Hand-over after my visit to the regional authority that runs citizens' offices and clinics.

They want a reception robot: a wheeled greeter with a head, two arms and a touch screen on its chest. It meets visitors, talks, waves, points and leads them to the right door. The tender is for 1,000 a year.

- **Size:** no taller than 1.05 m, so clerks see over it. With its arms down it turns on the spot inside a 600 mm circle. Two people lift it into a van: 25 kg at most.
- **Moving:** at least 0.6 m/s ahead. It must also shift aside for a wheelchair while still facing its visitor. Floors are indoor and smooth, with 3 mm joints and 1:12 ramps, on which it must stand with the power off. It must notice people in its path and stairs.
- **Screen:** 8.5 inch diagonal or more, no part of the picture below 400 mm. Their IT workshop mounts screens by VESA 75, so ours must too.
- **Gestures:** the head turns 80° each way and looks 20° up and 10° down. The arms rise to 130° from hanging and carry nothing.
- **The public:** people lean on the head and on the screen's top edge with 150 N, and pull an arm's end sideways with 60 N. Nothing may break. Head and arms must give way when pushed by hand, and no finger may reach the works in the neck.
- **Stopping:** a stop button, whose release alone sets nothing moving.
- **Power:** four hours away from the charger, full again within ten. Their docks and desk adaptors give 19 V, 90 W; the adaptor's plug is 5.5 x 2.5 mm. The docks will be built to suit our robot.
- **Service:** their own technicians open it with hand tools. Battery and electronics must be reachable from one side while it stands.

## Design

**What the numbers ask**

I size the drives for the full 25 kg, though the pieces should come to about 22.4 kg. A 1:12 ramp then pulls with 25 × 9.81 / 12 = 20 N. The public is the harder load. A 60 N pull at an arm's end, 252 mm from the shoulder axis, makes 15 N m. A 150 N lean on the forehead, with the head nodded down, acts 115 mm ahead of the tilt axis and makes 17 N m. No small gearbox bears that.

**Stepping aside while facing the visitor**

Two driven wheels with castors turn on the spot and stand on a wider footprint, but they can't move sideways. Steered wheels can, with six motors instead of three. I take three 100 mm omni wheels, 120° apart and 142 mm from the centre.

Each has a 111 rpm planetary gearmotor, rated at 1.4 N m. At 12 V the rim runs at 0.58 m/s, and ahead the base makes 0.58 / cos 30° = 0.67 m/s. On the ramp the most loaded wheel gives two thirds of 20 N, or 0.7 N m. Spring brakes hold 0.8 N m per wheel without power: 24 N in the worst direction.

An aluminium mount holds the motor's pilot and the wheel's 608 bearing in one bore, so they line up. The wheel's outer rollers stand 34 mm beyond that bearing on an 8 mm stainless shaft. When a visitor leans on the head while it looks over a front wheel, that wheel carries about 196 N: 196 N × 34 mm / 50 mm³ = 133 MPa, about half the steel's yield strength.

**Three wheels tip easily**

The line between two wheels passes only 71 mm from the centre. So weight goes low: the bottom chassis plate is 6 mm steel, 3 kg of it, 21 mm above the floor, and the battery lies just over the drives. Three acetal skids, 10 mm off the floor, touch at a lean of about 7°. They help, but don't cure it.

**Stairs and feet**

Eleven infrared sensors look 15° down from 61 mm height and meet the floor 400 mm from the centre. A near echo is an obstacle, a missing one a drop. Ahead, the spots lie 220 mm before the bumper. Braking at 1.5 m/s² from 0.67 m/s takes 150 mm, which leaves 0.1 s to react. The flanks and back have gaps between the spots, so the base creeps there at 0.15 m/s, and a pressure-sensitive bumper all round stops it.

**Joints that slip before they break**

With the arm geared rigidly, the same pull along its swing would send 15 N m through a 3:1 gear and put 5 N m on a 0.7 N m gearbox. So every joint's gear sits between cork washers and slips at 2 N m, about 8 N at the arm's end. Beyond the travel, hardened pins land on steel stops, which take the 15 to 17 N m.

Both shoulders and the pan use the same type of 35 rpm gearmotor and pinion: 0.7 × 3 = 2.1 N m before losses, at 70°/s, where I estimate a need under 0.3 N m. The nod uses a slower motor of 0.9 N m, and a tension spring balances the head.

A sideways pull on an arm bypasses the clutch and bends the hollow 12 mm shoulder shaft: 15.1 N m / 159 mm³ = 95 MPa, where the stainless steel yields at about 240. Its two 6901 bearings, 26 mm apart, see 580 N each, against a static rating of about 1.4 kN.

**A neck with no way in**

The head turns on a hollow aluminium spindle in two 6805 bearings. Three cables pass through its 14 mm bore. They are clamped in the shoulder deck and twist over some 310 mm, so 90° each way needs no slip ring. The collar widens into a bowl about the tilt axis, and a moulded throat under the chin runs 2 mm over it as the head nods.

The spindle is 193 mm long for the sake of fingers under the chin. With 40 mm less, the gap to the cowl would close to about 5 mm, with some 20 N, and harder under a lean. Now 45 mm stay free there. The face's lower corners come closest, with the head nodded down and turned fully aside: they pass 19 mm inside the cowl's edge and 19 mm above it, so √(19² + 19²) = 27 mm stay free, and I want 25.

**A screen to lean on**

The 9.7 inch panel leans back 22°. The vertical line through its top edge passes within 3 mm of the VESA pattern's centre and falls almost on the front wheels' line, so a lean there hardly tips the robot. The steel bracket's bend sees 150 N × 21 mm / 61 mm³ = 52 MPa, against a yield strength of 355.

**Frame inside, skin outside**

A load-bearing shell would save metal, but then the back couldn't come off while the robot stands. So four folded steel uprights join the chassis to a shoulder deck. That is 3 mm sheet: in 2 mm it would come close to yielding under the public's loads, and the thicker sheet cuts its bending stress to (2/3)² = 4/9. Two cheeks on the deck carry the shoulders and the neck, and the shells bear none of that load.

**Processes for 1,000 a year**

The shells have bosses, lap seams and sensor seats that vacuum forming can't give in one step, so they are injection moulded in ABS, and the screen's housing in PC-ABS. The body parts at its sides, so each half leaves its mould straight, and the arm holes open into that seam. Frame pieces are laser cut and bent, mostly from 2 mm S355. Housings, shafts and hubs are turned. Gears and pinions are hobbed, all in steel but the two acetal gears at the shoulders.

**Four hours, and the leads**

Computer, screens and sensors take about 27 W; with driving I allow 40 W. An 11.1 V, 20 Ah pack gives 222 / 40 = 5.5 hours. The charger gives the pack 3 A, tapering at the end, and fills it in about 9 hours from flat. Dock contacts and a barrel socket have separate diodes.

The stop button drops the motor relay and the wheel brakes. Only a touch on the screen after its release closes the relay again. Gearmotors, wheels, bearings, displays, computer, sensors and battery are bought.

**Building and opening it**

Uprights go on the upper plate, the band over them, and the three drives from below on their own plate. Then follow the board tray, deck, shoulders, neck, front shell, cowl, screen, head and arms. Battery and rear shell come last. Four screws free the rear shell. Its six leads hang in a loop to one latched plug, so it comes 260 mm off before that is undone. For a wheel, the pan comes off and six bolts let the drives down.

**Verdicts**

The changes asked for below aren't in the model that follows yet, and all of them hold up its release.

- Height: met, 990 mm with the head tipped back.
- Turning circle: met, about 470 mm with the arms down.
- Mass: met by estimate, 22.4 kg; to be weighed.
- Speed: not shown on a low battery. At the pack's lowest 9.6 V the rated speed shrinks to 0.67 × 9.6 / 12 = 0.54 m/s, under the 0.6 asked for. What the motors reach on a level floor is to be worked out from their speed curve, and a faster gear chosen if it falls short.
- Side-stepping: met, though only at 0.15 m/s.
- Standing on a ramp: met, 24 N against 20. Driving over ramps and 3 mm joints: to be tested.
- People and stairs: to be tested.
- Screen: met, 9.7 inches, picture from 519 mm up, VESA 75.
- Gestures: met, 90° each way, 25° up, 15° down, arms to 150°. With an arm above 130° the head may turn only 5° toward it. Forced farther by hand, it comes within 7 mm of the arm and can pinch a finger; a stop or a slimmer arm is to be worked out.
- Leaning and pulling: missed, since 60 N on an arm tips the robot; strength is to be tested. The shoulder shaft and the screen's bracket hold by the sums above; the neck's supports, the stops and the mouldings remain.
- Giving way: met, 2 N m at each joint.
- Fingers: met. The neck's works are shut off, and between head and cowl 27 mm stay free at every turn and nod.
- Stop button: met.
- Four hours and recharging: met, 5.5 and 9 hours.
- 19 V supply: met at socket and contacts, with 19 V × 4 A = 76 W of the 90 at most; the socket takes the 5.5 x 2.5 mm plug.
- Service: missed for one board. Battery, computer, power board and controllers are reached from the back, but the charger sits on the front of the board tray, so the head, cowl, screen and front shell must come off for it. It must move to a bracket on the rear uprights; its cooling there is to be worked out.

One weak spot I don't accept: at head height 220 N × 71 mm / 890 mm = 18 N already lifts a wheel, so a hard push tips the robot, and so does the full 60 N on an arm. The wheels and skids must stand farther out within the 600 mm circle, with ballast up to 25 kg if needed. Even there the line between two wheels passes at most 130 mm from the centre, and 245 N × 130 mm = 32 N m can't hold 60 N × 768 mm = 46 N m on a raised arm. So each arm must also come off its hub, unharmed, before a wheel lifts. How far out, and at what pull, is to be worked out, then tested, also on ramps.

Weak spots I accept: a 10 mm door sill needs a threshold ramp. The joint motors' shafts bear full torque only for short spells.

design.py (build123d, millimetres) builds the pieces and their assembly, and ends with product, the parts list, where each made piece names the folder of its shop programs. Its other words: bodies: what moves as one, the first standing still; joins: how the copies of a body hold; joints: a tree, each at 0 in the pose drawn; couples: gears, screws, belts and cables; springs: their two ends; cables: drawn only; order: each copy with the way it comes from, and how far; show: about six seconds of the product at work; yearly: how many are made in a year; spec: the ratings, loads, sizes and flows of such a product; drives: what moves each axis; tools: tool points with their payload. Part 1 of 4:

FILE: design.py
"""Reception robot: three omni wheels, a pan-tilt head, two waving arms and a touch screen on the chest. It faces -y."""

import math
from collections import defaultdict
from functools import cache

from build123d import *


# ---------------------------------------------------------------- sizes
SHEET, PLATE, LOWER_T = 2, 3, 6  # sheet of the frame, of the chassis, the shoulder deck and the neck, and the plate that keeps the weight low
CLEAR_M3, CLEAR_M4, CLINCH_HOLE, STANDOFF_HOLE = 3.4, 4.5, 5.4, 4.2  # an M3 clinch nut takes the standoff's hole
PILOT_22, PILOT_29, PILOT_42 = 1.7, 2.3, 3.4  # core holes for tapping screws 2.2, 2.9 and 4.2
WELL_M3, WELL_M4, FLOAT_M4 = 7.6, 11, 5.5  # wells for flanged screws, and the hole in which a body shell floats by 0.75
WALL, LAP = 3, 3  # mouldings, and the depth of the head's lap seam

# Base
BAND_D, BAND_TOP_D, BAND_Z, BAND_TOP = 352, 332, 30, 105
BAND_CONE = (38, 101)  # the band leans in between these heights
BAND_LIP_D, BAND_OPEN_D = 314, 306
PAN_D, PAN_Z = 344, 12
BUMPER_D, BUMPER_Z, BUMPER_H = 360, 17, 12  # the dark ring under the band, which is the first to touch anything
BUMPER_LEAD_ANGLE, BUMPER_NOTCH = 40, (6, 10)  # its lead's place, and the width and depth of the notch for it in the pan
SENSOR_Z, SENSOR_STEP, EYE_PITCH, EYE_D, SPIGOT_D = 61, 22, 12, 6, 9
FRONT_SENSORS = [270 + SENSOR_STEP * (k - 2.5) for k in range(6)]
LEFT_SENSORS, RIGHT_SENSORS = [22, 45, 90], [158, 135]
SENSOR_ANGLES = FRONT_SENSORS + LEFT_SENSORS + RIGHT_SENSORS
# Each sensor looks down at the floor 400 mm from the centre: a nearer echo is an obstacle, one from up to 350 mm a ramp, a farther one or none a drop.
# Ahead the spots lie 220 mm before the bumper, and the base stops from its 0.67 m/s in 170. Sideways and backwards it creeps at 0.15 m/s, and the bumper stops it.
SENSOR_DIP, SENSOR_DEEP, SENSOR_BOARD = 15, 7.9, (11, 20, 2)
BAND_LEAN = math.degrees(math.atan2((BAND_D - BAND_TOP_D) / 2, BAND_CONE[1] - BAND_CONE[0]))
SENSOR_LINKS = [link for bus in (FRONT_SENSORS, LEFT_SENSORS, RIGHT_SENSORS) for link in zip(bus, bus[1:])]
CLIP_R, CLIP_Z, CLIP_LIFT = 172.9, 34, 2.3  # clips hold these leads along the band's rim, clear of the wheels
CONTACT_ANGLES = (68, 112)
WHEEL_ANGLES, GAP_ANGLES = (90, 210, 330), (30, 150, 270)
WHEEL_D, WHEEL_W, WHEEL_R, ROLLER_D = 100, 36, 142, 18
AXLE_Z = WHEEL_D / 2
MOUNT_W, MOUNT_H, MOUNT_R, MOUNT_T = 60, 46, 90, 30.5
MOUNT_SCREWS, MOUNT_BOLT_Z, MOUNT_SCREW_Z = 44, 7, 23.5
WHEEL_GEARBOX, WHEEL_MOTOR_CAN, WHEEL_BRAKE = (36, 33), (42, 63), (26, 79)  # diameter, and up to what depth behind the face
WHEEL_MOTOR_PILOT, WHEEL_MOTOR_PCD = 22, 28
LOWER_Z, UPPER_Z = AXLE_Z - MOUNT_H / 2 - LOWER_T, AXLE_Z + MOUNT_H / 2
CHASSIS_TOP = UPPER_Z + PLATE
CHASSIS_D, CHASSIS_FLAT = 314, 123
SKID_R, SKID_Z, PAN_SCREW_R = 148, 10, 75
GROMMET_HOLE, GROMMETS = 30, {"left": (112, 20), "right": (-112, 20), "front": (0, -100)}  # a wheel motor's plug passes their bore
FOOT_SCREW_Z, FRONT_FOOT, REAR_FOOT = 126, (45, -136), (61, 130)  # lower shell screws: x, and y of the tab's face
BATTERY, BATTERY_Y, STRAP_X, STRAP_W, PAD_T = (78, 116, 70), 13, 53, 30, 2

# Body: z, half width, front y, y of the side seam, rear y
BODY_ROWS = [(84, 167, -164, 3, 170), (106, 164, -164, 0, 164), (180, 152, -167, -10, 144), (250, 142, -169, -14, 130), (320, 135, -167, -12, 128),
             (390, 130, -156, -2, 135), (460, 128, -136, 18, 148), (530, 128, -108, 46, 164), (606, 130, -77, 74, 184), (680, 135, -48, 84, 208),
             (770, 143, -16, 86, 244)]
FRONT, REAR = -1, 1
BODY_WALL, BODY_Z = 3.5, 106
SEAM, BODY_LAP, KEEPER_ZS = 0.75, 5, (220, 340, 460, 660)  # each shell's half of the side seam's gap, its lap
RIM_Y, RIM_Z, RIM_SLOPE = 82, 690, 19  # the slanted top of the body
COWL_ROWS = [(0.5, 1.5), (7, 1.2), (14, -0.8), (22, -5), (29, -12), (34, -24), (36.5, -42), (37.5, -70), (38, -100)]  # rise over the rim, overhang
SHIELD_TIP, SHIELD_TOP = 262, 520
SHIELD = [(32, 271), (52, 300), (64, 332), (72, 365), (80, 410), (85, 460), (87, SHIELD_TOP)]  # half width, z
SHIELD_PROUD, SHIELD_RECESS = 1.2, 1
SHIELD_SCREWS = [(-52, 470), (52, 470), (-42, 358), (42, 358)]
SLOT, SONAR, WINDOW = (62, 6, 436), (16, 378), (90, 19, 320)  # width, height and z of the openings in the shield
SLOT_SCREWS, CAMERA_SCREWS, SWITCH_HOLE, SOCKET_HOLE = 80, 108, 16.5, 12.2
TOP_SCREW_Z, FRONT_TAB, REAR_TAB = 545, (68, -61), (45, 141)  # upper shell screws
STOP_BUTTON, POWER_BUTTON, CHARGE_SOCKET, DOCK_RECEIVER = (0, 172, 600), (0, 124, 365), (0, 128, 215), (0, 139, 168)
SPEAKER_X, SPEAKER_Y, SPEAKER_Z, SPEAKER_SCREWS = 32, 118, 440, 80
LOOM_BOSS = (0, 112, 304)  # for the clip that gathers the rear shell's leads

# Frame
UPRIGHT_X, UPRIGHT_YS, UPRIGHT_W, UPRIGHT_FLANGE, UPRIGHT_SCREWS = 84, (-35, 70), 34, 22, (13, 26)
DECK_Z, DECK_T, DECK_W, CLAMP_HOLE = 526, PLATE, 176, 20
HEAD_LOOM = {"supply": (-2.6, 1.5, 4), "usb": (2.8, 1.6, 4), "bus": (0, -3.4, 3)}  # place in the spindle, and diameter
DECK_TOP = DECK_Z + DECK_T
TRAY_W, TRAY_Z, TRAY_H, TRAY_SCREW_X, TRAY_SCREW_ZS = 160, 152, 366, 70, (176, 496)
TRAY_Y = UPRIGHT_YS[0] - UPRIGHT_W / 2 - SHEET
BOARD_T, BOARD_LIFT, BOARD_EDGE = 1.6, 8, 4
BASE_CONTROLLER, POWER_BOARD, CHARGER, CONTROLLER, COMPUTER = (120, 56), (120, 80), (90, 80), (100, 56), (102, 146)
TRAY_BOARDS = {"base": (BASE_CONTROLLER, 186), "power": (POWER_BOARD, 258), "joint": (CONTROLLER, 330), "computer": (COMPUTER, 435)}
BRACKET_SCREWS = [(x, y) for x in (-28, 28) for y in (-66, -40)]
FRAME_BACK = UPRIGHT_YS[1] + UPRIGHT_W / 2
LOOM_SOCKET, LOOM_SOCKET_SIZE, LOOM_SCREW_ZS = (48, 59, 376), (11, 36), (342, 358)  # on top of its bracket; the bracket's screws
LOOM_SOCKET_UP, LOOM_SOCKET_DOWN, LOOM_PLUG_L, LOOP_X, LOOP_Z = 10, 14, 10, -44, 176  # the loom hangs down to there

# Screen
SCREEN_W, SCREEN_H, SCREEN_LEAN, SCREEN_Y, SCREEN_Z = 236, 186, 22, -108, 588
SCREEN_LIT, SCREEN_PANEL, SCREEN_WALL, SCREEN_RIM = (197, 148), (210, 164), 2.5, 1.2
SCREEN_DEEP, VESA, VESA_UP = 38, 75, 4  # VESA 75
BEZEL_SCREW_Y, BEZEL_SCREW_Z, BEZEL_LUG, BEZEL_SINK = 76, -5.6, (9.4, 5, 8.6), 4.2  # countersunk screws in the screen's sides

# Joint drives: one gearmotor and pinion for the shoulders, pan and tilt
MODULE, PINION_TEETH, GEAR_TEETH, BACKLASH = 1, 20, 60, 0.1
CENTRES, RATIO = MODULE * (PINION_TEETH + GEAR_TEETH) / 2, GEAR_TEETH / PINION_TEETH
GEAR_Z, GEAR_W = 15, 8  # from the motor's face
PINION_Z, PINION_HUB, PINION_W = 7.5, 7, 9
MOTOR_D, MOTOR_OFF, MOTOR_PCD, MOTOR_BOSS = 37, 7, 31, 12
HOUSING_D, HOUSING_PILOT, HOUSING_PCD, READER_T = 42, 28, 35, 6
FRICTION, PAN_FRICTION, FRICTION_T = (36, 12.5), (39, 32.4), 1  # outside and bore of the clutches' washers
CLUTCH_SPRINGS, SPRING_FITTED = 3, 1.15  # disc springs in series at shoulders and tilt, which keep their force as the cork sets
CLUTCH_PLATE_T, TILT_NUT_T = 3, 4

# Shoulders and arms
SHOULDER_Y, SHOULDER_Z, ARM_X = 74, 606, 171
ARM_POSE = {"right": 67, "left": 4}  # degrees forward of hanging
ARM_RANGE = (-30, 150)
ARM_HIGH, PAN_WITH_ARM_HIGH = 130, 5  # with an arm above this, the controller turns the head no further toward it: 28 mm stay free, and 7 if it is forced by hand
ARM_R, TIP_R, ARM_L, ARM_HALF, ARM_WALL = 60, 18, 252, 16, 2.5
TIP_HALF = 7  # the inner half thins to this at the tip, and so passes the head at any pan and tilt
ARM_ROWS = [(0, 0), (4, -0.35), (8, -1.3), (12, -3.2), (14.6, -5.6), (ARM_HALF, -9)]  # from the seam, overhang
ARM_PANEL_L, ARM_PANEL_T, DISC_D, DISC_HOLE, STUB_D = 188, 3, 90, 70, 60
ARM_SCREWS, ARM_PEGS = [(58, -24), (58, 24), (228, 0)], [(90, 0), (165, 0)]
CHEEK_X, CHEEK_W, CHEEK_FOOT, CHEEK_TOP_SCREWS = 80, 88, (16, 29), (26, 40)
CHEEK_FLANGE, CHEEK_STOP = 12, (31.5, -4.5)  # depth of the side flanges; depth and height of the step that stops the arm
SHOULDER_HOUSING_L, HUB_L, HUB_D, HUB_PCD = 30, 29, 38, 30
HUB_PIN_Z, HUB_SET_Z, ARM_RING_D = 5, 11, 42
SHAFT_X, HUB_X = CHEEK_X - SHOULDER_HOUSING_L - READER_T, CHEEK_X + GEAR_Z + GEAR_W + FRICTION_T
SPRING_SEAT = CHEEK_X + GEAR_Z - FRICTION_T - CLUTCH_PLATE_T - CLUTCH_SPRINGS * SPRING_FITTED - SHAFT_X  # face of the shaft's collar

# Neck
NECK_Y, NECK_D, COLLAR_Z, YOKE_Z = 24, 92, 692, 800  # so high that 27 mm stay free between head and cowl
NECK_DECK_Z, PAN_RANGE, PAN_SCREW_PCD, PAN_STOP_ANGLE, PAN_HOUSING_L = 660, 90, 48, 111, 48
SPINDLE_Z, SPINDLE_BORE, SPINDLE_PCD, PAN_PIN_Z, PAN_PIN_R = 607, 14, 22, 62, 8.5
PAN_PLATE_D, PAN_PLATE_T, PAN_SPRING_L, PAN_NUT_T = 45, 2.5, 6.8, 4
COWL_SCREW_PCD, COWL_FLOOR_Z = 80, 688
BEAD_Z, BEAD_SLOPE = 702, 8
SCOOP_Z, SCOOP_R, SCOOP_FILLET = 691.5, 155, 77
COLLAR_SCREWS, COLLAR_FLOOR_Z, BOWL_R, BOWL_NOTCH, BOWL_RIM = 40, 778, 71.5, 38, -1  # the rim's height is from the tilt axis
NECK_SEAM, COWL_BLEND, BEAD_BLEND = 2.2, 12, 3.5  # the seam down the front of the neck; the radii of the cowl's crest and of its bead
TILT_Z, TILT_POSE, TILT_RANGE = 835, 5, (-15, 25)
YOKE_W, YOKE_D, CUP_L, TILT_MOTOR_LEAN, TILT_STOP_R, TILT_STOP_ANGLE = 66, 52, 12, 35, 24, 37.5
SPRING_ON_YOKE, SPRING_ON_HEAD, SPRING_POST = (43, 54), (-62, 88), (5, 25)  # y and z from the tilt axis
SPRING_D, SPRING_WIRE, SPRING_COILS, SPRING_FREE = 13, 0.9, 27, 46

# Head, about the tilt axis: y, half width, depth below, height above, fullness of the upper and the lower half
FACE_Y, HEAD_SEAM = -101, -30
HEAD_FRONT_ROWS = [(FACE_Y, 120, 74, 120, 3.2, 2.8), (-96, 123, 76, 124, 3.15, 2.8), (-84, 125, 77, 131, 3, 2.78), (-58, 127, 78, 141, 2.85, 2.76),
                   (HEAD_SEAM, 128, 79, 144, 2.8, 2.76)]
HEAD_REAR_ROWS = [HEAD_FRONT_ROWS[-1], (0, 126, 72, 143, 2.7, 2.35), (32, 118, 58, 138, 2.55, 2.1), (60, 101, 38, 125, 2.4, 2.1),
                  (82, 76, 14, 105, 2.25, 2.1), (97, 45, -10, 81, 2.1, 2.1), (103, 16, -33, 59, 2, 2)]
GLASS_RIM, GLASS_T, FACE_FLOOR = 3, 2.2, -96
GLASS_ROWS = [(-GLASS_T, 0.1), (0, 0), (1.4, -5), (3, -20), (4.5, -42), (5.5, -74)]  # crown, overhang
FACE_LIT, FACE_PANEL, DISPLAY_Z, HEAD_CAMERA_Z = (160, 120), (170, 130), 26, 106
MICROPHONE_Z, MICROPHONE_XS, SEAL_T, SEAL_PAD, SEAL_LEAN = -59, (-27, -9, 9, 27), 1.5, 0.9, 7  # the glass squeezes the seals by a third
CARRIER_Y, CARRIER_X, CARRIER_TAB_Y, HEAD_SPACER, HEAD_BOARD_Z, CARRIER_WINDOW = -90, 62, 18, 50, 50, (-32, 50)
PIN_PCD, PIN_PILOT, PIN_FLAT, STOP_PIN_Z = 26, 12, 11, 25.5
SPRING_X = -(YOKE_W / 2 + CARRIER_X) / 2
CHIN_SCREWS, BROW_SCREWS = [(x, -47) for x in (-42, 42)], [(x, 99) for x in (-47, 47)]
FACE_SCREWS = CHIN_SCREWS + BROW_SCREWS
THROAT_W, THROAT_ROOF, THROAT_WALL, THROAT_GAP, THROAT_KNEE, THROAT_TOE = 102.5, -35, 2, 2, -55.5, 27  # the toe leans forward by so many degrees
THROAT_Y = CARRIER_Y + SHEET
THROAT_FOOT = [(-93, -67), (-36, -70.5), (-10, -64.5), (12, -55)]  # y and z of its edge, along the head's floor
HEAD_SCREWS = [(x, z) for x in (-75, 75) for z in (22, 68)]

# Each bearing has one pressed ring (N7 in a housing, or k5 on a shaft) and slides on the other (H7 or g6), so no press loads its balls
SLIP_608, BORE_608, WIDTH_608, SEAT_6901, SLIP_6901, SEAT_6805, SLIP_6805 = 22.02, 18, 7, 23.99, 24.02, 36.99, 37.02
DOWEL_HOLE = 5.98  # hardened pins are pressed into reamed holes

# Turned pieces: (diameter, up to z) from z = 0, outside and bore
WHEEL_SHAFT = ([(14, 18.5), (11, 19.5), (8, 26.5), (7.97, 56)], [(8, 16.5), (0, 56)])
WHEEL_SHAFT_R, WHEEL_FLAT, WHEEL_SET_ZS = MOUNT_R + 4, (7, 30), (4.5, 12)
SKID, SKID_RAMP = ([(32, LOWER_Z - SKID_Z)], [(8, 6), (CLEAR_M4, LOWER_Z - SKID_Z)]), (8, 3)  # width and rise of the ramp round its sole
CONTACT, CONTACT_GROOVES, CONTACT_HOLE = ([(5, 10), (8, 13.1), (18, 15.6)], [(0, 15.6)]), [(3.9, 8.7, 10)], 7.9
SHOULDER_HOUSING = ([(HOUSING_D, SHOULDER_HOUSING_L), (HOUSING_PILOT, SHOULDER_HOUSING_L + SHEET)], [(SEAT_6901, 6), (20, 26), (SLIP_6901, 32)])
SHOULDER_SHAFT = ([(11.97, 31), (12, 38), (15, SPRING_SEAT), (11.97, 90.5), (10, 99)], [(6, 99)])
SHOULDER_GROOVES, SHOULDER_FLAT = [(11.5, 4.9, 6), (8.8, 90.5, 92)], (11.5, 66, 76)
HUB = ([(HUB_D, HUB_L), (19, HUB_L + 2.5)], [(12, HUB_L + 2.5)])
PAN_HOUSING = ([(56, PAN_HOUSING_L), (40.5, PAN_HOUSING_L + SHEET)], [(SEAT_6805, 7), (33, 43), (SLIP_6805, 50)])
SPINDLE = ([(24.97, 47), (25, 55), (28, 56.5), (PAN_FRICTION[0], 67), (32, 96), (30, YOKE_Z - SPINDLE_Z)], [(SPINDLE_BORE, YOKE_Z - SPINDLE_Z)])
SPINDLE_GROOVES = [(23.9, 3.7, 5), (29.7, 81.5, 84)]
BEARING_CUP = ([(HOUSING_D, CUP_L), (HOUSING_PILOT, CUP_L + SHEET)], [(BORE_608, 7), (SLIP_608, 14)])
TILT_PIN = ([(7.97, 11), (8, 19), (11, 20.5), (20, 41), (38, 49), (PIN_PILOT, 52)], [(0, 52)])
TILT_SHAFT, TILT_THREAD = ([(8, 8), (11.97, 30), (38, 38), (PIN_PILOT, 41)], [(0, 41)]), (12, 1, 8, 17)  # diameter, pitch, from, to
PINION_TIP, GEAR_TIP = MODULE * (PINION_TEETH + 2), MODULE * (GEAR_TEETH + 2)
PINION = ([(16, PINION_HUB), (PINION_TIP, PINION_HUB + PINION_W)], [(6, PINION_HUB + PINION_W)])
CLUTCH_GEAR, PAN_GEAR = ([(GEAR_TIP, GEAR_W)], [(12, GEAR_W)]), ([(GEAR_TIP, GEAR_W)], [(32.05, GEAR_W)])
EDGE = 0.5  # lead-in chamfer of turned pieces

UP, DOWN = (Align.CENTER, Align.CENTER, Align.MIN), (Align.CENTER, Align.CENTER, Align.MAX)
X, Y, Z = Vector(1, 0, 0), Vector(0, 1, 0), Vector(0, 0, 1)


# ---------------------------------------------------------------- drawing aids
def polar(radius, degrees):
    return radius * math.cos(math.radians(degrees)), radius * math.sin(math.radians(degrees))


def circle_of(diameter, angles):
    return [polar(diameter / 2, a) for a in angles]


def pair(x, *rest):
    return [(-x, *rest), (x, *rest)]


def board_holes(size):
    return [(sx * (size[0] / 2 - BOARD_EDGE), sy * (size[1] / 2 - BOARD_EDGE)) for sx in (-1, 1) for sy in (-1, 1)]


def across_y(y):
    """The plane at y on which sketches have their x and z; it extrudes toward -y."""
    return Plane.XZ.offset(-y)


def cone(at, way, d, length, draft=0.0):
    """A pin that starts at a point with diameter d and widens by its draft along way."""
    plane = Plane(at, z_dir=way)
    return Solid.make_cone(d / 2, d / 2 + length * math.tan(math.radians(draft)), length, plane) if draft else Solid.make_cylinder(d / 2, length, plane)


def stepped(steps, way):
    """(radius, z) along a stepped outside (way 1) or bore (way -1), with a chamfer on each free corner."""
    points, start = [], 0
    for k, (d, end) in enumerate(steps):
        rises = [way * (d - steps[i][0]) / 2 if 0 <= i < len(steps) else 9 for i in (k - 1, k + 1)]
        first, last = (EDGE if d and rise > 2 * EDGE else 0 for rise in rises)
        points += [(d / 2 - way * first, start), (d / 2, start + first)][not first:] + [(d / 2, end - last), (d / 2 - way * last, end)][:1 + bool(last)]
        start = end
    return points


def turned(sizes, grooves=(), outside=None):
    with BuildPart() as blank:
        with BuildSketch(Plane.XZ):
            Polygon(*(outside or stepped(sizes[0], 1)), *stepped(sizes[1], -1)[::-1], align=None)
            for d, start, end in grooves:
                with Locations((d / 2, start)):
                    Rectangle(5, end - start, align=Align.MIN, mode=Mode.SUBTRACT)
        revolve(axis=Axis.Z)
    return blank.part


def tooth_gaps(teeth, z, width):
    """The gaps between involute teeth of 20 degrees; a tooth stands on +x."""
    pitch, pressure = MODULE * teeth / 2, math.radians(20)
    base, root, tip = pitch * math.cos(pressure), pitch - 1.25 * MODULE, pitch + 1.2 * MODULE
    involute = lambda a: math.tan(a) - a
    half = lambda r: math.degrees(math.pi / (2 * teeth) + BACKLASH / (2 * pitch) - involute(pressure) + involute(math.acos(min(base / r, 1))))
    with BuildPart() as gaps:
        with BuildSketch(Plane.XY.offset(z)):
            with BuildSketch(mode=Mode.PRIVATE) as gap:
                with BuildLine():
                    flanks = [[polar(r, side * half(r)) for r in (root, pitch - 0.1 * MODULE, tip)] for side in (-1, 1)]
                    for flank_points in flanks:
                        ThreePointArc(*flank_points)
                    Line(flanks[0][0], flanks[1][0])
                    Line(flanks[0][2], flanks[1][2])
                make_face()
            with PolarLocations(0, teeth, 180 / teeth):
                add(gap.sketch)
        extrude(amount=width, dir=Z)
    return gaps.part


def folded(plane, corners, width, t=SHEET):
    """A strip of sheet, centred on the plane, whose middle line runs through the corners; inside radius t."""
    points, sides = [Vector(c) for c in corners], []
    ways = [(b - a).normalized() for a, b in zip(points, points[1:])]
    with BuildPart() as strip:
        with BuildSketch(plane):
            with BuildLine():
                for side in (t / 2, -t / 2):
                    at = start = points[0] + Z.cross(ways[0]) * side
                    for corner, come, go in zip(points[1:], ways, ways[1:]):
                        back = 1.5 * t * math.tan(math.radians(come.get_angle(go)) / 2)
                        into, out = corner - come * back + Z.cross(come) * side, corner + go * back + Z.cross(go) * side
                        Line(at, into)
                        TangentArc(into, out, tangent=come)
                        at = out
                    end = points[-1] + Z.cross(ways[-1]) * side
                    Line(at, end)
                    sides.append((start, end))
                for ends in zip(*sides):
                    Line(*ends)
            make_face()
        extrude(amount=width / 2, both=True)
    return strip.part


def smooth(rows, count):
    """Rows at even steps on fair curves through the given ones."""
    steps = [math.dist(a, b) for a, b in zip(rows, rows[1:])]
    rates = [[(v - u) / h for u, v in zip(a, b)] for a, b, h in zip(rows, rows[1:], steps)]
    inner = [[2 * p * q / (p + q) if p * q > 0 else 0 for p, q in zip(a, b)] for a, b in zip(rates, rates[1:])]
    slopes, out = [rates[0], *inner, rates[-1]], []
    for i in range(count):
        s, k = i * sum(steps) / (count - 1), 0
        while k < len(steps) - 1 and s > steps[k]:
            s, k = s - steps[k], k + 1
        t, h = s / steps[k], steps[k]
        out.append([(1 + 2 * t) * (1 - t) ** 2 * a + t * (1 - t) ** 2 * h * p + t * t * (3 - 2 * t) * b + t * t * (t - 1) * h * q
                    for a, b, p, q in zip(rows[k], rows[k + 1], slopes[k], slopes[k + 1])])
    return out


def slopes_of(rows, k):
    before, after = rows[max(k - 1, 0)], rows[min(k + 1, len(rows) - 1)]
    return [(b - a) / (after[0] - before[0]) for a, b in zip(before, after)]


def hollow(rows, wall, sizes=1):
    """The rows of the room inside a wall: each row is a place along the loft, that many outward sizes, and what else it needs."""
    out = []
    for k, row in enumerate(rows):
        slopes = slopes_of(rows, k)[1:1 + sizes]
        mean = sum(slopes) / sizes
        shift = wall * mean / math.hypot(1, mean)
        out.append([row[0] + shift, *(r + s * shift - wall * math.hypot(1, s) for r, s in zip(row[1:], slopes)), *row[1 + sizes:]])
    return out


def ring(points):
    return Wire([Edge.make_spline([Vector(p) for p in points], periodic=True, parameters=list(range(len(points) + 1)))])


# ---------------------------------------------------------------- the skin
@cache
def body_rows():
    return smooth(BODY_ROWS, 30)


def body_at(z):
    """Half width, front, seam and rear at a height."""
    rows = smooth(BODY_ROWS, 120)
    a, b = next((a, b) for a, b in zip(rows, rows[1:]) if b[0] >= z)
    return [u + (v - u) * (z - a[0]) / (b[0] - a[0]) for u, v in zip(a[1:], b[1:])]


def skin_y(side, x, z):
    half, front, seam, rear = body_at(z)
    return round(seam + ((front, rear)[side > 0] - seam) * math.sqrt(1 - (x / half) ** 2))


def seam_point(k, side, hand, inset, depth):
    """A point of row k at the side seam: so far inside the skin, and so deep toward that side's shell."""
    z, half, _, seam, _ = body_rows()[k]
    return Vector(hand * (half - inset), seam + side * depth, z)


def flank(k, side, inset, depth=SEAM):
    """Row k of one shell, so far inside the skin, its ends so deep behind the seam; it leaves the seam with 1.5 degrees of draft."""
    row, column = body_rows()[k], (2, 4)[side > 0]
    start = seam_point(k, side, 1, inset, SEAM)
    reach = abs(row[column] - start.Y) - inset * math.hypot(1, slopes_of(body_rows(), k)[column])
    lean, first = reach * math.tan(math.radians(1.5)), math.asin((depth - SEAM) / reach)
    step = (math.pi - 2 * first) / 12
    points = [Vector((start.X - lean * math.sin(a)) * math.cos(a), start.Y + side * reach * math.sin(a), start.Z) for a in (first + i * step for i in range(13))]
    ends = [Vector(-lean - start.X * math.sin(first), way * side * reach * math.cos(first), 0) * step for way in (1, -1)]
    return Edge.make_spline(points, ends, parameters=list(range(13)), scale=False)


@cache
def half_body(side, inset):
    """All that lies so far inside the skin, on one side of the seam."""
    curves = [flank(k, side, inset) for k in range(len(body_rows()))]
    return Solid.make_loft([Wire([c, Edge.make_line(c @ 1, c @ 0)]) for c in curves])


def rim_plane(rise=0.0):
    return Plane((0, RIM_Y, RIM_Z + rise), x_dir=X, z_dir=(0, *polar(1, 90 + RIM_SLOPE)))


def rim_z(y):
    return RIM_Z + (y - RIM_Y) * math.tan(math.radians(RIM_SLOPE))


def half_shell(side):
    """The wall of one body shell, with the tongue (front) or rebate (rear) of the lap seam."""
    lap = [(1.8, SEAM), (1.86, -BODY_LAP), (BODY_WALL - 0.06, -BODY_LAP)] if side == FRONT else [(1.6, SEAM), (1.7, BODY_LAP + 2 * SEAM)]
    sections = []
    for k in range(len(body_rows())):
        outer, inner = flank(k, side, 0), flank(k, side, BODY_WALL, SEAM if side == FRONT else BODY_LAP + 2 * SEAM)
        left = [outer @ 1, *(seam_point(k, side, -1, *p) for p in lap), inner @ 1]
        right = [inner @ 0, *(seam_point(k, side, 1, *p) for p in lap[::-1]), outer @ 0]
        sections.append(Wire([outer, *(Edge.make_line(a, b) for a, b in zip(left, left[1:])), inner, *(Edge.make_line(a, b) for a, b in zip(right, right[1:]))]))
    with BuildPart() as shell:
        add(Solid.make_loft(sections))
        split(bisect_by=Plane.XY.offset(BODY_Z), keep=Keep.TOP)
        split(bisect_by=rim_plane(), keep=Keep.BOTTOM)
    return shell.part


def shield(grow=0.0):
    """The shield's outline, drawn through the front of the body."""
    with BuildPart() as prism:
        with BuildSketch(across_y(-40)):
            with BuildLine():
                right = [(x + grow, z + grow * (z == SHIELD_TOP)) for x, z in SHIELD]
                Spline(*[(-x, z) for x, z in right[::-1]], (0, SHIELD_TIP - grow), *right)
                Line(*pair(*right[-1]))
            make_face()
        extrude(amount=150, dir=-Y)
    return prism.part


def opening(width, height, z, grow=0.0):
    """A round-ended opening, drawn through the front of the body."""
    with BuildPart() as prism:
        with BuildSketch(across_y(-100)):
            with Locations((0, z)):
                SlotOverall(width + 2 * grow, height + 2 * grow)
        extrude(amount=90)
    return prism.part


@cache
def rim_outline():
    """Where the body meets its slanted top, seen from above."""
    points = []
    for i in range(24):
        (c, s), z = polar(1, 15 * i), RIM_Z
        for _ in range(8):
            half, front, seam, rear = body_at(z)
            y = seam + s * (rear - seam if s > 0 else seam - front)
            z = rim_z(y)
        points.append(Vector(half * c, y - RIM_Y))
    return points


@cache
def cowl_body(inset):
    rings = []
    for rise, overhang in hollow(smooth(COWL_ROWS, 16), inset):
        points = [p + p.normalized() * overhang for p in rim_outline()]
        rings.append(ring([(p.X, RIM_Y + p.Y, rim_z(RIM_Y + p.Y) + rise) for p in points]))
    return Solid.make_loft(rings)


def head_ring(row, inset=0.0):
    y, half, below, above, upper, lower = row
    points = []
    for i in range(32):
        c, s = polar(1, 360 * i / 32)
        n = upper if s > 0 else lower
        r = (abs(c) ** n + abs(s) ** n) ** (-1 / n)
        points.append(((half - inset) * r * c, y, (above - below) / 2 + ((above + below) / 2 - inset) * r * s))
    return ring(points)


@cache
def head_body(side, inset):
    rows = smooth(HEAD_FRONT_ROWS, 11) if side == FRONT else smooth(HEAD_REAR_ROWS, 21)
    return Solid.make_loft([head_ring(row) for row in hollow(rows, inset, 3)])


def head_prism(row, inset, y0, y1):
    return Solid.extrude(Face(head_ring((y0, *row[1:]), inset)), Y * (y1 - y0))


def neck_opening():
    """The room for the collar in the head's underside. At the lowest nod a finger still has 22 mm in front; behind, its edge runs close over the bowl."""
    with BuildPart() as room:
        with BuildSketch(Plane.XY.offset(-100)) as outline:
            right = [(NECK_D / 2 + 3.5, FACE_FLOOR + 2), (NECK_D / 2 + 5, HEAD_SEAM), (NECK_D / 2 + 2, 70)]
            Polygon(*right, *[(-x, y) for x, y in right[::-1]], align=None)
            fillet(outline.vertices().group_by(Axis.Y)[0], 10)
            fillet(outline.vertices().group_by(Axis.Y)[-1], NECK_D / 2)
        extrude(amount=88)
    return room.part


def paddle(z, overhang, length=ARM_L):
    """The arm's outline: two circles and their tangents, along x from the shoulder."""
    taper = (ARM_R - TIP_R) / ARM_L
    big, small, c = ARM_R + overhang, ARM_R - taper * length + overhang, math.sqrt(1 - taper**2)
    p = [Vector(big * taper, big * c, z), Vector(big * taper, -big * c, z), Vector(length + small * taper, -small * c, z), Vector(length + small * taper, small * c, z)]
    return Wire([Edge.make_three_point_arc(p[0], (-big, 0, z), p[1]), Edge.make_line(p[1], p[2]),
                 Edge.make_three_point_arc(p[2], (length + small, 0, z), p[3]), Edge.make_line(p[3], p[0])])


def inner_half(x):
    """How thick the arm's inner half is, so far from the shoulder."""
    return ARM_HALF - (ARM_HALF - TIP_HALF) * x / ARM_L


@cache
def arm_body(side, inset):
    """One half of the arm: side 1 looks outward, -1 toward the body."""
    rows = hollow(smooth(ARM_ROWS, 8), inset)
    rows[-1][0] = deep = ARM_HALF - inset
    thinning = (ARM_HALF - TIP_HALF) / ARM_L * (side < 0)
    return Solid.make_loft([paddle(side * z, overhang).rotate(Axis(Z * side * z, -Y), math.degrees(math.atan(thinning * max(z, 0) / deep))) for z, overhang in rows])


def paddle_prism(overhang, z0, z1):
    return Solid.extrude(Face(paddle(z0, overhang)), Z * (z1 - z0))


def band_plane(angle, rise=BAND_LEAN):
    """On the band's outside at the sensors' height: z out of the wall, or rising by another angle; y upward."""
    radius, (out, up) = BAND_D / 2 - (SENSOR_Z - BAND_CONE[0]) * math.tan(math.radians(BAND_LEAN)), polar(1, rise)
    return Plane((*polar(radius, angle), SENSOR_Z), x_dir=polar(1, angle + 90), z_dir=(*polar(out, angle), up))


def sight(angle):
    """At a band sensor: z the way it looks."""
    return band_plane(angle, -SENSOR_DIP)


SENSOR_WALL = Plane(Rot(-BAND_LEAN - SENSOR_DIP, 0, 0))  # the band's outside, as a sensor sees it


def wheel_plane(angle):
    """On the base's centre line at the axles' height: z out along that axle, y up."""
    return Plane((0, 0, AXLE_Z), x_dir=polar(1, angle + 90), z_dir=polar(1, angle))


SCREEN = Pos(0, SCREEN_Y, SCREEN_Z) * Rot(90 - SCREEN_LEAN, 0, 0)
HEAD = Pos(0, NECK_Y, TILT_Z) * Rot(-TILT_POSE, 0, 0)
MOUNT_BOLTS, MOUNT_HOLES = ([tuple(wheel_plane(a).from_local_coords((x, 0, MOUNT_R + z)))[:2] for a in WHEEL_ANGLES for x, in pair(MOUNT_SCREWS / 2)]
                            for z in (MOUNT_BOLT_Z, MOUNT_SCREW_Z))
SKIDS, PAN_SCREWS = circle_of(2 * SKID_R, GAP_ANGLES), circle_of(2 * PAN_SCREW_R, GAP_ANGLES)
UPRIGHT_HOLES = [p for y in UPRIGHT_YS for inward in UPRIGHT_SCREWS for p in pair(UPRIGHT_X - inward, y)]
CHEEK_HOLES = [p for way in (-1, 1) for p in pair(CHEEK_X - CHEEK_FOOT[0], SHOULDER_Y + way * CHEEK_FOOT[1])]
MOTOR_HOLES = [(x, y - CENTRES - MOTOR_OFF) for x, y in circle_of(MOTOR_PCD, (30, 150, 210, 330))]  # about the gear's axis; the motor lies toward -y
HOUSING_HOLES = circle_of(HOUSING_PCD, (90, 210, 330))
HUB_HOLES, STUB_HOLES = (circle_of(HUB_PCD, range(first, 360, 60)) for first in (30, 0))
PAN_HOLES = circle_of(PAN_SCREW_PCD, (90, 90 - PAN_STOP_ANGLE, 90 + PAN_STOP_ANGLE))
SPINDLE_HOLES = circle_of(SPINDLE_PCD, (45, 135, 225, 315))
COWL_HOLES = circle_of(COWL_SCREW_PCD, (45, 135, 225, 315))
PIN_HOLES = circle_of(PIN_PCD, (60, 180, 300))
CUP_TURN = {-1: 0, 1: -30}  # the right-hand cup's screws leave room for the stop posts
CUP_HOLES = circle_of(HOUSING_PCD, (0, 120, 240))
TILT_POSTS = [polar(TILT_STOP_R, 270 - sum(TILT_RANGE) / 2 + way * TILT_STOP_ANGLE) for way in (-1, 1)]  # y and z from the tilt axis
VESA_HOLES = [(x, VESA_UP + y) for x in (-VESA / 2, VESA / 2) for y in (-VESA / 2, VESA / 2)]


# ---------------------------------------------------------------- moulded pieces
def screw_well(at, way, floor, d=WELL_M4, hole=CLEAR_M4, length=34):
    """A sunk screw seat in a shell, its floor's inner face at a point: the tube, and what is cut from it."""
    at = Vector(at)
    return cone(at, way, d + 4.4, length, 1), [cone(at + way * floor, way, d, length, 1), cone(at - way, way, hole, floor + 2)]


def screw_boss(at, way, pilot=PILOT_29, depth=9, length=30):
    """A boss for a tapping screw, from its free end toward the wall: the post, and its core hole."""
    return cone(at, way, 2 * pilot + 2, length, 0.7), [cone(at, way, pilot + 0.1, depth, -0.55)]


def front_wells():
    wells = [screw_well((x, y, TOP_SCREW_Z), -Y, WALL, hole=FLOAT_M4) for x, y in pair(*FRONT_TAB)]
    return wells + [screw_well((x, shield_seat(x, z) + 2.5, z), -Y, 2.5, 7.4, CLEAR_M3) for x, z in SHIELD_SCREWS]


def shield_seat(x, z):
    return skin_y(FRONT, x, z) + 11


def sensor_seat(pitch, z):
    return skin_y(FRONT, pitch / 2, z) + 13


def shoulder_notch(side):
    """One shell's half of the hole round the arm's hub; it opens toward the seam."""
    r = HUB_D / 2 + 2
    with BuildPart() as notch:
        with BuildSketch(Plane.YZ.shift_origin((0, SHOULDER_Y, SHOULDER_Z))):
            Circle(r)
            (x, y), flare = polar(r, 90 - 2 * side), 20 * math.tan(math.radians(2))
            Polygon(*[(x, y), (x - 20 * side, y + flare), (x - 20 * side, -y - flare), (x, -y)][::side], align=None)
        extrude(amount=150, both=True)
    return notch.part


@cache
def front_moulding():
    bosses = [screw_boss((x, y, FOOT_SCREW_Z), -Y, PILOT_42, 17) for x, y in pair(*FRONT_FOOT)]
    bosses += [screw_boss((x, sensor_seat(pitch, z), z), -Y) for pitch, z in ((SLOT_SCREWS, SLOT[2]), (CAMERA_SCREWS, WINDOW[2])) for x, in pair(pitch / 2)]
    with BuildPart() as inside:
        add([post for post, _ in bosses + front_wells()])
        add(half_body(FRONT, 2.4), mode=Mode.INTERSECT)
    with BuildPart() as recess:
        add(shield(0.4))
        add(half_body(FRONT, SHIELD_RECESS), mode=Mode.SUBTRACT)
    with BuildPart() as shell:
        add(half_shell(FRONT))
        split(bisect_by=Plane((0, RIM_Y + 1, rim_z(RIM_Y + 1)), z_dir=(0, *polar(1, 85))), keep=Keep.BOTTOM)  # the tongue ends under the rim
        add(inside.part)
        add(recess.part, mode=Mode.SUBTRACT)
        with BuildSketch(across_y(-40)):
            with Locations((0, 582)):
                RectangleRounded(100, 98, 5)  # the screen's back passes here
        extrude(amount=150, mode=Mode.SUBTRACT)
        holes = [cut for _, cuts in bosses + front_wells() for cut in cuts]
        add([*holes, opening(*SLOT, -1.5), opening(*WINDOW, -2.5), shoulder_notch(FRONT)], mode=Mode.SUBTRACT)
    return shell.part


def sonar_hole():
    return cone((0, -100, SONAR[1]), -Y, SONAR[0], 90)


@cache
def make_front_shell():
    with BuildPart() as shell:
        add(front_moulding())
        add(sonar_hole(), mode=Mode.SUBTRACT)
    return shell.part


def rear_wells():
    wells = [screw_well((x, y, z), Y, WALL, hole=FLOAT_M4) for tab, z in ((REAR_TAB, TOP_SCREW_Z), (REAR_FOOT, FOOT_SCREW_Z)) for x, y in pair(*tab)]
    seats = ((STOP_BUTTON, 46, SWITCH_HOLE), (CHARGE_SOCKET, 26, SOCKET_HOLE), (DOCK_RECEIVER, 30, SWITCH_HOLE), (POWER_BUTTON, 26, SWITCH_HOLE))
    wells += [screw_well(Vector(at) - Y * WALL, Y, WALL, d, hole) for at, d, hole in seats]
    return wells[:-1] + [(wells[-1][0], wells[-1][1][:1])]  # the power button's hole is drilled


def keeper(z, hand):
    """A rib that reaches behind the front shell's tongue, so that the two walls can't bow apart."""
    half, _, seam, _ = body_at(z)
    with BuildPart() as rib:
        with BuildSketch(across_y(seam + 48)), Locations((hand * (half - 6), z)):
            Rectangle(7, 2.4)
        extrude(amount=48 - SEAM, taper=0.6)
        with BuildSketch(Plane.XY.offset(z)):
            slot = [(0, 0), (BODY_WALL + 1.5, 0), (BODY_WALL + 0.7, 2.5), (BODY_WALL + 0.6, BODY_LAP + 1), (0, BODY_LAP + 1)]
            Polygon(*[(hand * (half - inset), seam + depth) for inset, depth in slot[::-hand]], align=None)
        extrude(amount=2, both=True, mode=Mode.SUBTRACT)
    return rib.part


@cache
def rear_moulding():
    bosses = [screw_boss((x, SPEAKER_Y, SPEAKER_Z + dz), Y, depth=min(20, skin_y(REAR, x, SPEAKER_Z + dz) - SPEAKER_Y - 4))
              for x, in pair(SPEAKER_X) for dz, in pair(SPEAKER_SCREWS / 2)]
    bosses.append(screw_boss(LOOM_BOSS, Y, PILOT_42, 12))
    with BuildPart() as inside:
        add([*(post for post, _ in bosses + rear_wells()), *(keeper(z, hand) for z in KEEPER_ZS for hand in (-1, 1))])
        add(half_body(REAR, 2.4), mode=Mode.INTERSECT)
    with BuildPart() as shell:
        add(half_shell(REAR))
        add(inside.part)
        with BuildSketch(across_y(200)):
            with Locations(*pair(SPEAKER_X, SPEAKER_Z), *pair(SPEAKER_X, 290)):  # loudspeaker grilles, and the air inlet below them
                with GridLocations(0, 8, 1, 7):
                    SlotOverall(28, 3.5)
        extrude(amount=90, mode=Mode.SUBTRACT)
        add([*(cut for _, cuts in bosses + rear_wells() for cut in cuts), shoulder_notch(REAR)], mode=Mode.SUBTRACT)
    return shell.part


@cache
def make_rear_shell():
    with BuildPart() as shell:
        add(rear_moulding())
        add(cone(POWER_BUTTON, -Y, SWITCH_HOLE, WALL), mode=Mode.SUBTRACT)
    return shell.part


@cache
def make_chest_panel():
    bosses = [screw_boss((x, shield_seat(x, z), z), -Y, depth=8.5) for x, z in SHIELD_SCREWS]
    with BuildPart() as inside:
        add([post for post, _ in bosses])
        add(half_body(FRONT, 0), mode=Mode.INTERSECT)
    with BuildPart() as panel:
        add(shield())
        add(half_body(FRONT, -SHIELD_PROUD), mode=Mode.INTERSECT)
        add(half_body(FRONT, SHIELD_RECESS - 0.1), mode=Mode.SUBTRACT)
        add(inside.part)
        add([opening(*SLOT), opening(*WINDOW), sonar_hole(), *(cuts[0] for _, cuts in bosses)], mode=Mode.SUBTRACT)
    return panel.part


def chest_window(sizes):
    with BuildPart() as pane:
        add(opening(*sizes, -0.15))
        add(half_body(FRONT, -0.7), mode=Mode.INTERSECT)
        add(half_body(FRONT, SHIELD_RECESS - 0.1), mode=Mode.SUBTRACT)
    return pane.part


@cache
def make_slot_window():
    return chest_window(SLOT)


@cache
def make_camera_window():
    return chest_window(WINDOW)


def neck_cup(wall):
    """The cup in which the collar turns, or its outside."""
    return cone((0, NECK_Y, COWL_FLOOR_Z + ARM_WALL - wall), Z, NECK_D + 2.4 + 2 * wall, 60, 1)


def scoop(wall):
    """The hollow round the neck, in which the chin clears the cowl at any turn and nod."""
    with BuildPart() as bowl:
        add(cone((0, NECK_Y, SCOOP_Z - wall), Z, 2 * (SCOOP_R + wall), 120))
        fillet(bowl.edges().sort_by(Axis.Z)[0], SCOOP_FILLET + wall)
    return bowl.part


def cowl_wells():
    return [screw_well((x, NECK_Y + y, NECK_DECK_Z + PLATE), Z, WALL, WELL_M3, CLEAR_M3, COWL_FLOOR_Z - NECK_DECK_Z - 2) for x, y in COWL_HOLES]


@cache
def cowl_room(wall):
    """What lies under the cowl's wall; its skin blends into the hollow."""
    with BuildPart() as room:
        add(cowl_body(wall))
        add(scoop(wall), mode=Mode.SUBTRACT)
        skin = room.faces().filter_by(GeomType.BSPLINE)[0]
        fillet([edge for edge in skin.edges() if all(v.Z > rim_z(v.Y) + 10 for v in edge.vertices())], COWL_BLEND - wall)
    return room.part


@cache
def make_cowl():
    with BuildPart() as bead:  # the raised ring round the neck
        add(cone((0, NECK_Y, COWL_FLOOR_Z), Z, NECK_D + 12, 30, -1))
        split(bisect_by=Plane((0, NECK_Y, BEAD_Z), z_dir=(0, *polar(1, 90 + BEAD_SLOPE))), keep=Keep.BOTTOM)
        fillet(bead.faces().sort_by(Axis.Z)[-1].edges(), BEAD_BLEND)
    with BuildPart() as dip:  # the hollow's wall, where it sinks under the rim
        add(scoop(WALL))
        split(bisect_by=rim_plane(10), keep=Keep.BOTTOM)
    with BuildPart() as cowl:
        add(cowl_room(0))
        add(cowl_room(WALL), mode=Mode.SUBTRACT)
        add(dip.part)
        add(scoop(0), mode=Mode.SUBTRACT)
        add([bead.part, *(post for post, _ in cowl_wells())])
        add([neck_cup(0), cone((0, NECK_Y, NECK_DECK_Z), Z, PAN_PLATE_D + 5, 40), *(cut for _, cuts in cowl_wells() for cut in cuts)], mode=Mode.SUBTRACT)
    return cowl.part


def collar_body(inset):
    """The neck, and the bowl about the tilt axis over which the throat and the head's rear edge run as it nods."""
    axis = TILT_Z - COLLAR_Z
    with BuildPart() as goblet:
        with Locations((0, 0, axis)):
            Sphere(BOWL_R - inset)
        add(cone((0, 0, 0), Z, NECK_D - 1 - 2 * inset, axis, 0.55))
        split(bisect_by=Plane.XY.offset(axis + BOWL_RIM + inset), keep=Keep.BOTTOM)
    return goblet.part


def collar_rooms(wall):
    """What lies within the collar's wall: under its floor, and over it."""
    floor = COLLAR_FLOOR_Z - COLLAR_Z + ARM_WALL / 2
    with BuildPart() as bowl:
        add(collar_body(wall))
        split(bisect_by=Plane.XY.offset(floor + wall / 2), keep=Keep.TOP)
    return [cone((0, 0, 0), Z, NECK_D - 2 * wall, floor - wall / 2, -0.55), bowl.part]


@cache
def make_neck_collar():
    floor, top = COLLAR_FLOOR_Z - COLLAR_Z, YOKE_Z - COLLAR_Z
    with BuildPart() as collar:
        add(collar_body(0))
        add(collar_rooms(ARM_WALL), mode=Mode.SUBTRACT)
        for y, in pair(COLLAR_SCREWS / 2):
            post, cuts = screw_boss((0, y, top), -Z, depth=top - floor - ARM_WALL, length=top - floor - 1)
            add(post)
            add(cuts, mode=Mode.SUBTRACT)
        add(cone((0, 0, floor - 1), Z, 30.4, 5), mode=Mode.SUBTRACT)
        add(cone((-BOWL_R, 0, TILT_Z - COLLAR_Z), X, 2 * BOWL_NOTCH, 2 * BOWL_R), mode=Mode.SUBTRACT)  # the tilt gear and pins go in here
        with BuildSketch(), Locations((0, -NECK_D / 2 - 0.8)):
            Rectangle(NECK_SEAM, 2 * NECK_SEAM)
        extrude(amount=floor - 2, taper=0.55, mode=Mode.SUBTRACT)
    return collar.part


def throat_body(inset):
    """The pocket under the chin, or its room; it is open below and behind."""
    low = 60
    with BuildPart() as pocket:
        with BuildSketch(across_y(FACE_FLOOR)), Locations((0, THROAT_ROOF - inset)):
            RectangleRounded(THROAT_W - 2 * inset, low, 5 - inset, align=(Align.CENTER, Align.MAX))
        extrude(amount=THROAT_FOOT[-1][0] - FACE_FLOOR + inset, dir=Y, taper=-1)
        with BuildSketch(Plane.YZ), Locations((inset, -inset / 4)):
            Polygon((THROAT_Y, 0), (FACE_Y, 0), (FACE_Y, THROAT_KNEE - (THROAT_Y - FACE_Y) / math.tan(math.radians(THROAT_TOE))), (THROAT_Y, THROAT_KNEE), align=None)
        extrude(amount=THROAT_W, both=True, mode=Mode.SUBTRACT)
    return pocket.part


def bowl_room(more=0.0):
    """What the collar's bowl needs as the face slides on."""
    with BuildPart() as room:
        with BuildSketch():
            with BuildLine():
                front = CenterArc((0, 0), BOWL_R + THROAT_GAP + more, -90, 88)
                Polyline(front @ 1, front @ 1 + (front % 1) * BOWL_R, (0, BOWL_R), front @ 0)
            make_face()
        revolve(axis=Axis.Y)
    return room.part


@cache
def make_throat():
    """Shuts the head's opening in front of the neck: its roof and sides run 2 mm over the bowl, so no finger gets to the gears."""
    with BuildPart() as throat:
        add(throat_body(0))
        add([throat_body(THROAT_WALL), bowl_room()], mode=Mode.SUBTRACT)
        with BuildSketch(Plane.YZ):
            Polygon(*THROAT_FOOT, (THROAT_FOOT[-1][0], 0), (THROAT_FOOT[0][0], 0), align=None)
        extrude(amount=THROAT_W, both=True, mode=Mode.INTERSECT)
        add([cone((x, THROAT_Y, z), Y, CLEAR_M3, THROAT_WALL) for x, z in CHIN_SCREWS], mode=Mode.SUBTRACT)
    return throat.part


def face_bosses():
    return [screw_boss((x, CARRIER_Y, z), -Y, depth=10, length=7) for x, z in FACE_SCREWS]


def seal_seat(x):
    """Where a sound port's seal lies, level with the glass before it."""
    return Plane((x, FACE_Y + GLASS_T - SEAL_PAD, MICROPHONE_Z), x_dir=X, z_dir=(0, *polar(-1, SEAL_LEAN)))

@cache
def make_head_front():
    with BuildPart() as pad:
        with BuildSketch(across_y(FACE_Y + GLASS_T)), Locations((0, MICROPHONE_Z)):
            SlotCenterToCenter(MICROPHONE_XS[-1] - MICROPHONE_XS[0], 8)
        extrude(amount=2 * SEAL_PAD, taper=5)
        split(bisect_by=seal_seat(0), keep=Keep.BOTTOM)
    with BuildPart() as room:
        add(head_body(FRONT, WALL))
        split(bisect_by=across_y(FACE_FLOOR), keep=Keep.BOTTOM)
    with BuildPart() as shell:
        add(head_body(FRONT, 0))
        add(room.part, mode=Mode.SUBTRACT)
        add(head_prism(HEAD_FRONT_ROWS[0], GLASS_RIM, FACE_Y - 1, FACE_Y + GLASS_T), mode=Mode.SUBTRACT)  # rebate for the glass
        add(head_prism(HEAD_FRONT_ROWS[-1], 1.4, HEAD_SEAM - LAP, HEAD_SEAM + 1), mode=Mode.SUBTRACT)  # lap seam
        add(neck_opening(), mode=Mode.SUBTRACT)
        add([pad.part, *(post for post, _ in face_bosses())])
        with BuildSketch(across_y(FACE_FLOOR + 1)):
            with Locations((0, DISPLAY_Z)):
                RectangleRounded(FACE_LIT[0] + 1, FACE_LIT[1] + 1, 1)
            with Locations((0, HEAD_CAMERA_Z)):
                Circle(3.5)
            with Locations(*[(x, MICROPHONE_Z) for x in MICROPHONE_XS]):
                Circle(1.25)  # sound ports
        extrude(amount=6, mode=Mode.SUBTRACT)
        add([cut for _, cuts in face_bosses() for cut in cuts], mode=Mode.SUBTRACT)
    return shell.part


def head_wells():
    return [screw_well((x, CARRIER_TAB_Y + HEAD_SPACER, z), Y, 2.5, WELL_M3, CLEAR_M3) for x, z in HEAD_SCREWS]


@cache
def make_head_rear():
    with BuildPart() as inside:
        add([post for post, _ in head_wells()])
        add(head_body(REAR, WALL / 2), mode=Mode.INTERSECT)
    with BuildPart() as tongue:
        add(head_prism(HEAD_REAR_ROWS[0], 1.6, HEAD_SEAM - LAP + 0.3, HEAD_SEAM))
        add(head_prism(HEAD_REAR_ROWS[0], WALL - 0.15, HEAD_SEAM - LAP, HEAD_SEAM + 1), mode=Mode.SUBTRACT)
    with BuildPart() as shell:
        add(head_body(REAR, 0))
        add(head_body(REAR, WALL), mode=Mode.SUBTRACT)
        add([inside.part, tongue.part])
        with BuildSketch(across_y(110)):
            with Locations((0, 46)), GridLocations(0, 8, 1, 5):
                SlotOverall(56, 3)
        extrude(amount=25, mode=Mode.SUBTRACT)
        add([neck_opening(), *(cut for _, cuts in head_wells() for cut in cuts)], mode=Mode.SUBTRACT)
    return shell.part


def glass_body(sunk):
    """The crowned face, or what lies so far behind it."""
    rows = [(crown - sunk, overhang - 0.9 * sunk) for crown, overhang in smooth(GLASS_ROWS[1:], 9)]
    return Solid.make_loft([head_ring((FACE_Y - crown, *HEAD_FRONT_ROWS[0][1:]), GLASS_RIM + 0.3 - overhang) for crown, overhang in rows])


@cache
def make_face_glass():
    with BuildPart() as glass:
        add(head_prism(HEAD_FRONT_ROWS[0], GLASS_RIM + 0.2, FACE_Y, FACE_Y + GLASS_T - 0.1))
        add(glass_body(0))
        add(glass_body(GLASS_T), mode=Mode.SUBTRACT)
        add([cone((x, FACE_Y + GLASS_T, MICROPHONE_Z), -Y, 1.4, 8) for x in MICROPHONE_XS], mode=Mode.SUBTRACT)  # sound ports
    return glass.part


def screen_body(inset):
    """The screen's back, or its room: side wall, bevel and the block that reaches the bracket."""
    with BuildPart() as back:
        for z, less in ((inset / 10, 0), (-11 + 0.8 * inset, 0.4), (-16 + inset, 30)):
            with BuildSketch(Plane.XY.offset(z)):
                RectangleRounded(SCREEN_W - 2 * (inset + less), SCREEN_H - 2 * (inset + less), 5 - inset)
        loft(ruled=True)
        for z, side in ((-15 + inset, VESA + 18), (-SCREEN_DEEP + inset, VESA + 16)):
            with BuildSketch(Plane.XY.offset(z)):
                with Locations((0, VESA_UP)):
                    RectangleRounded(side - 2 * inset, side - 2 * inset, 6 - inset)
        loft(ruled=True)
    return back.part


BEZEL_SCREWS = [Plane((hand * (SCREEN_W / 2 - 0.2), y, BEZEL_SCREW_Z), z_dir=X * hand) for hand in (-1, 1) for y, in pair(BEZEL_SCREW_Y)]


@cache
def make_screen_back(drilled=True):
    with BuildPart() as back:
        add(screen_body(0))
        add(screen_body(SCREEN_WALL), mode=Mode.SUBTRACT)
        if drilled:
            with Locations(*BEZEL_SCREWS):
                CounterSinkHole(1.2, BEZEL_SINK / 2, 2 * SCREEN_WALL, 90)
        with BuildSketch():
            RectangleRounded(SCREEN_W - 2 * SCREEN_RIM, SCREEN_H - 2 * SCREEN_RIM, 5 - SCREEN_RIM)
        extrude(amount=-SCREEN_WALL, mode=Mode.SUBTRACT)  # the bezel lies in this rebate
        with BuildSketch(Plane.XY.offset(-SCREEN_DEEP)):
            with Locations(*VESA_HOLES):
                Circle(CLEAR_M4 / 2)
            with Locations((0, VESA_UP)):
                Circle(14)
        extrude(amount=SCREEN_WALL, mode=Mode.SUBTRACT)
    return back.part


@cache
def make_screen_bezel(drilled=True):
    length, width, high = BEZEL_LUG
    with BuildPart() as bezel:
        with BuildSketch():
            RectangleRounded(SCREEN_W - 2 * SCREEN_RIM - 0.3, SCREEN_H - 2 * SCREEN_RIM - 0.3, 4.9 - SCREEN_RIM)
            RectangleRounded(SCREEN_LIT[0] + 0.8, SCREEN_LIT[1] + 0.8, 0.8, mode=Mode.SUBTRACT)
        extrude(amount=0.1 - SCREEN_WALL)
        with BuildSketch():  # lugs that fill the back's width
            with GridLocations(SCREEN_W - 2 * SCREEN_WALL - length - 0.3, 2 * BEZEL_SCREW_Y, 2, 2):
                Rectangle(length, width)
        extrude(amount=-high, taper=2.5)
        if drilled:
            add([cone(plane.origin, -plane.z_dir, PILOT_22, 2 * length) for plane in BEZEL_SCREWS], mode=Mode.SUBTRACT)
    return bezel.part


def arm_wells():
    return [screw_well((x, y, -1), -Z, 2.5, 6.4, CLEAR_M3, inner_half(x) - 2) for x, y in ARM_SCREWS]


STUB_Z = HUB_X + HUB_L - ARM_X  # the face that lies on the hub


def stub_body(inset):
    with BuildPart() as stub:
        add(cone((0, 0, STUB_Z + inset), Z, STUB_D - 2 * inset - 2, -STUB_Z - ARM_HALF + 1.5, 2.5))
        fillet(stub.edges().sort_by(Axis.Z)[0], 4 - inset)
    return stub.part


def arm_ribs():
    """A ring over the stub, spokes to the rim and three spars: they take a sideways pull at the tip."""
    floor, high, rib = -1 - ARM_HALF, ARM_HALF, 1.7
    bars = [(Rot(0, 0, a) * Pos(25, 0), 50) for a in range(45, 360, 45)] + [(Pos(x, -55) * Rot(0, 0, 90), 110) for x in (100, 150)]
    bars += [(Pos(20, y), length) for y, length in ((-12, 175), (0, 194), (12, 175))]
    with BuildPart() as ribs:
        for start, length in bars:
            with BuildSketch(Plane.XY.offset(floor)), Locations(start):
                Rectangle(length, rib, align=(Align.MIN, Align.CENTER))
            extrude(amount=high, taper=0.6)
        add(cone(Z * floor, Z, STUB_D + 0.4, high, -0.6))
        add(cone(Z * floor, Z, STUB_D - 2 * WALL, high, 0.6), mode=Mode.SUBTRACT)
        add(arm_body(-1, ARM_WALL / 2), mode=Mode.INTERSECT)
    return ribs.part


@cache
def make_arm_inner():
    with BuildPart() as half:
        add(arm_body(-1, 0))
        add(arm_body(-1, ARM_WALL), mode=Mode.SUBTRACT)
        add(stub_body(0))
        add(paddle_prism(-1.3, 0, 2.2) - paddle_prism(0.1 - ARM_WALL, -1, 3))  # tongue of the lap seam
        add([post for post, _ in arm_wells()])
        add(arm_ribs())
        with BuildSketch(Plane.XY.offset(STUB_Z)):
            Circle(HUB[0][1][0] / 2 + 0.15)
            with Locations(*STUB_HOLES):
                Circle(CLEAR_M4 / 2)
        extrude(amount=WALL, mode=Mode.SUBTRACT)
        add([stub_body(WALL), *(cut for _, cuts in arm_wells() for cut in cuts)], mode=Mode.SUBTRACT)
    return half.part


@cache
def make_arm_outer():
    bosses = [screw_boss((x, y, -1), Z, depth=13.5, length=ARM_HALF) for x, y in ARM_SCREWS]
    with BuildPart() as half:
        add(arm_body(1, 0))
        add(arm_body(1, ARM_WALL), mode=Mode.SUBTRACT)
        add(paddle_prism(-1.15, -1, 2.4), mode=Mode.SUBTRACT)  # rebate of the lap seam
        add([post for post, _ in bosses])
        with BuildSketch(Plane.XY.offset(ARM_HALF)):
            Circle(DISC_HOLE / 2)
            with Locations(*ARM_PEGS):
                Circle(2.1)
        extrude(amount=-ARM_WALL - 1, mode=Mode.SUBTRACT)
        add([cuts[0] for _, cuts in bosses], mode=Mode.SUBTRACT)
    return half.part


@cache
def make_arm_panel():
    with BuildPart() as panel:
        add(Solid.make_loft([paddle(z, -9.5 - less, ARM_PANEL_L) for z, less in ((0, 0), (1.3, 0.5), (2.4, 2), (ARM_PANEL_T, 4.5))]))
        Cylinder(DISC_HOLE / 2 + 1, ARM_PANEL_T, align=UP, mode=Mode.SUBTRACT)
        with Locations(*ARM_PEGS):
            Cylinder(2, ARM_WALL, align=DOWN)
    return panel.part


SKIRT_R, SNAP_Z, SNAP_W = DISC_HOLE / 2 - 0.1, -ARM_PANEL_T - ARM_WALL, 10  # four snap arms with a 45 degree ramp that lets go


@cache
def make_shoulder_disc():
    rim, r, tip = DISC_D / 2, SKIRT_R, SNAP_Z - 3
    with BuildPart() as disc:
        with BuildSketch(Plane.XZ):
            with BuildLine():
                Polyline((rim - 7, 2), (0, 2), (0, 0), (r - 1, 0), (r - 0.85, tip), (r - 0.1, tip), (r + 0.5, SNAP_Z - 0.8), (r + 0.5, SNAP_Z - 0.5),
                         (r, SNAP_Z), (r, 0), (rim, 0), (rim - 0.1, 2))
                ThreePointArc((rim - 0.1, 2), (rim - 3.5, 3.6), (rim - 7, 2))
            make_face()
        revolve(axis=Axis.Z)
        with BuildSketch():
            with GridLocations(SNAP_W + rim, SNAP_W + rim, 2, 2):
                Rectangle(rim, rim)
        extrude(amount=tip, taper=-1.5, mode=Mode.SUBTRACT)
    return disc.part


def band_wells():
    return [screw_well((*polar(SKID_R, a), CHASSIS_TOP), Z, WALL, length=BAND_TOP - CHASSIS_TOP) for a in GAP_ANGLES]
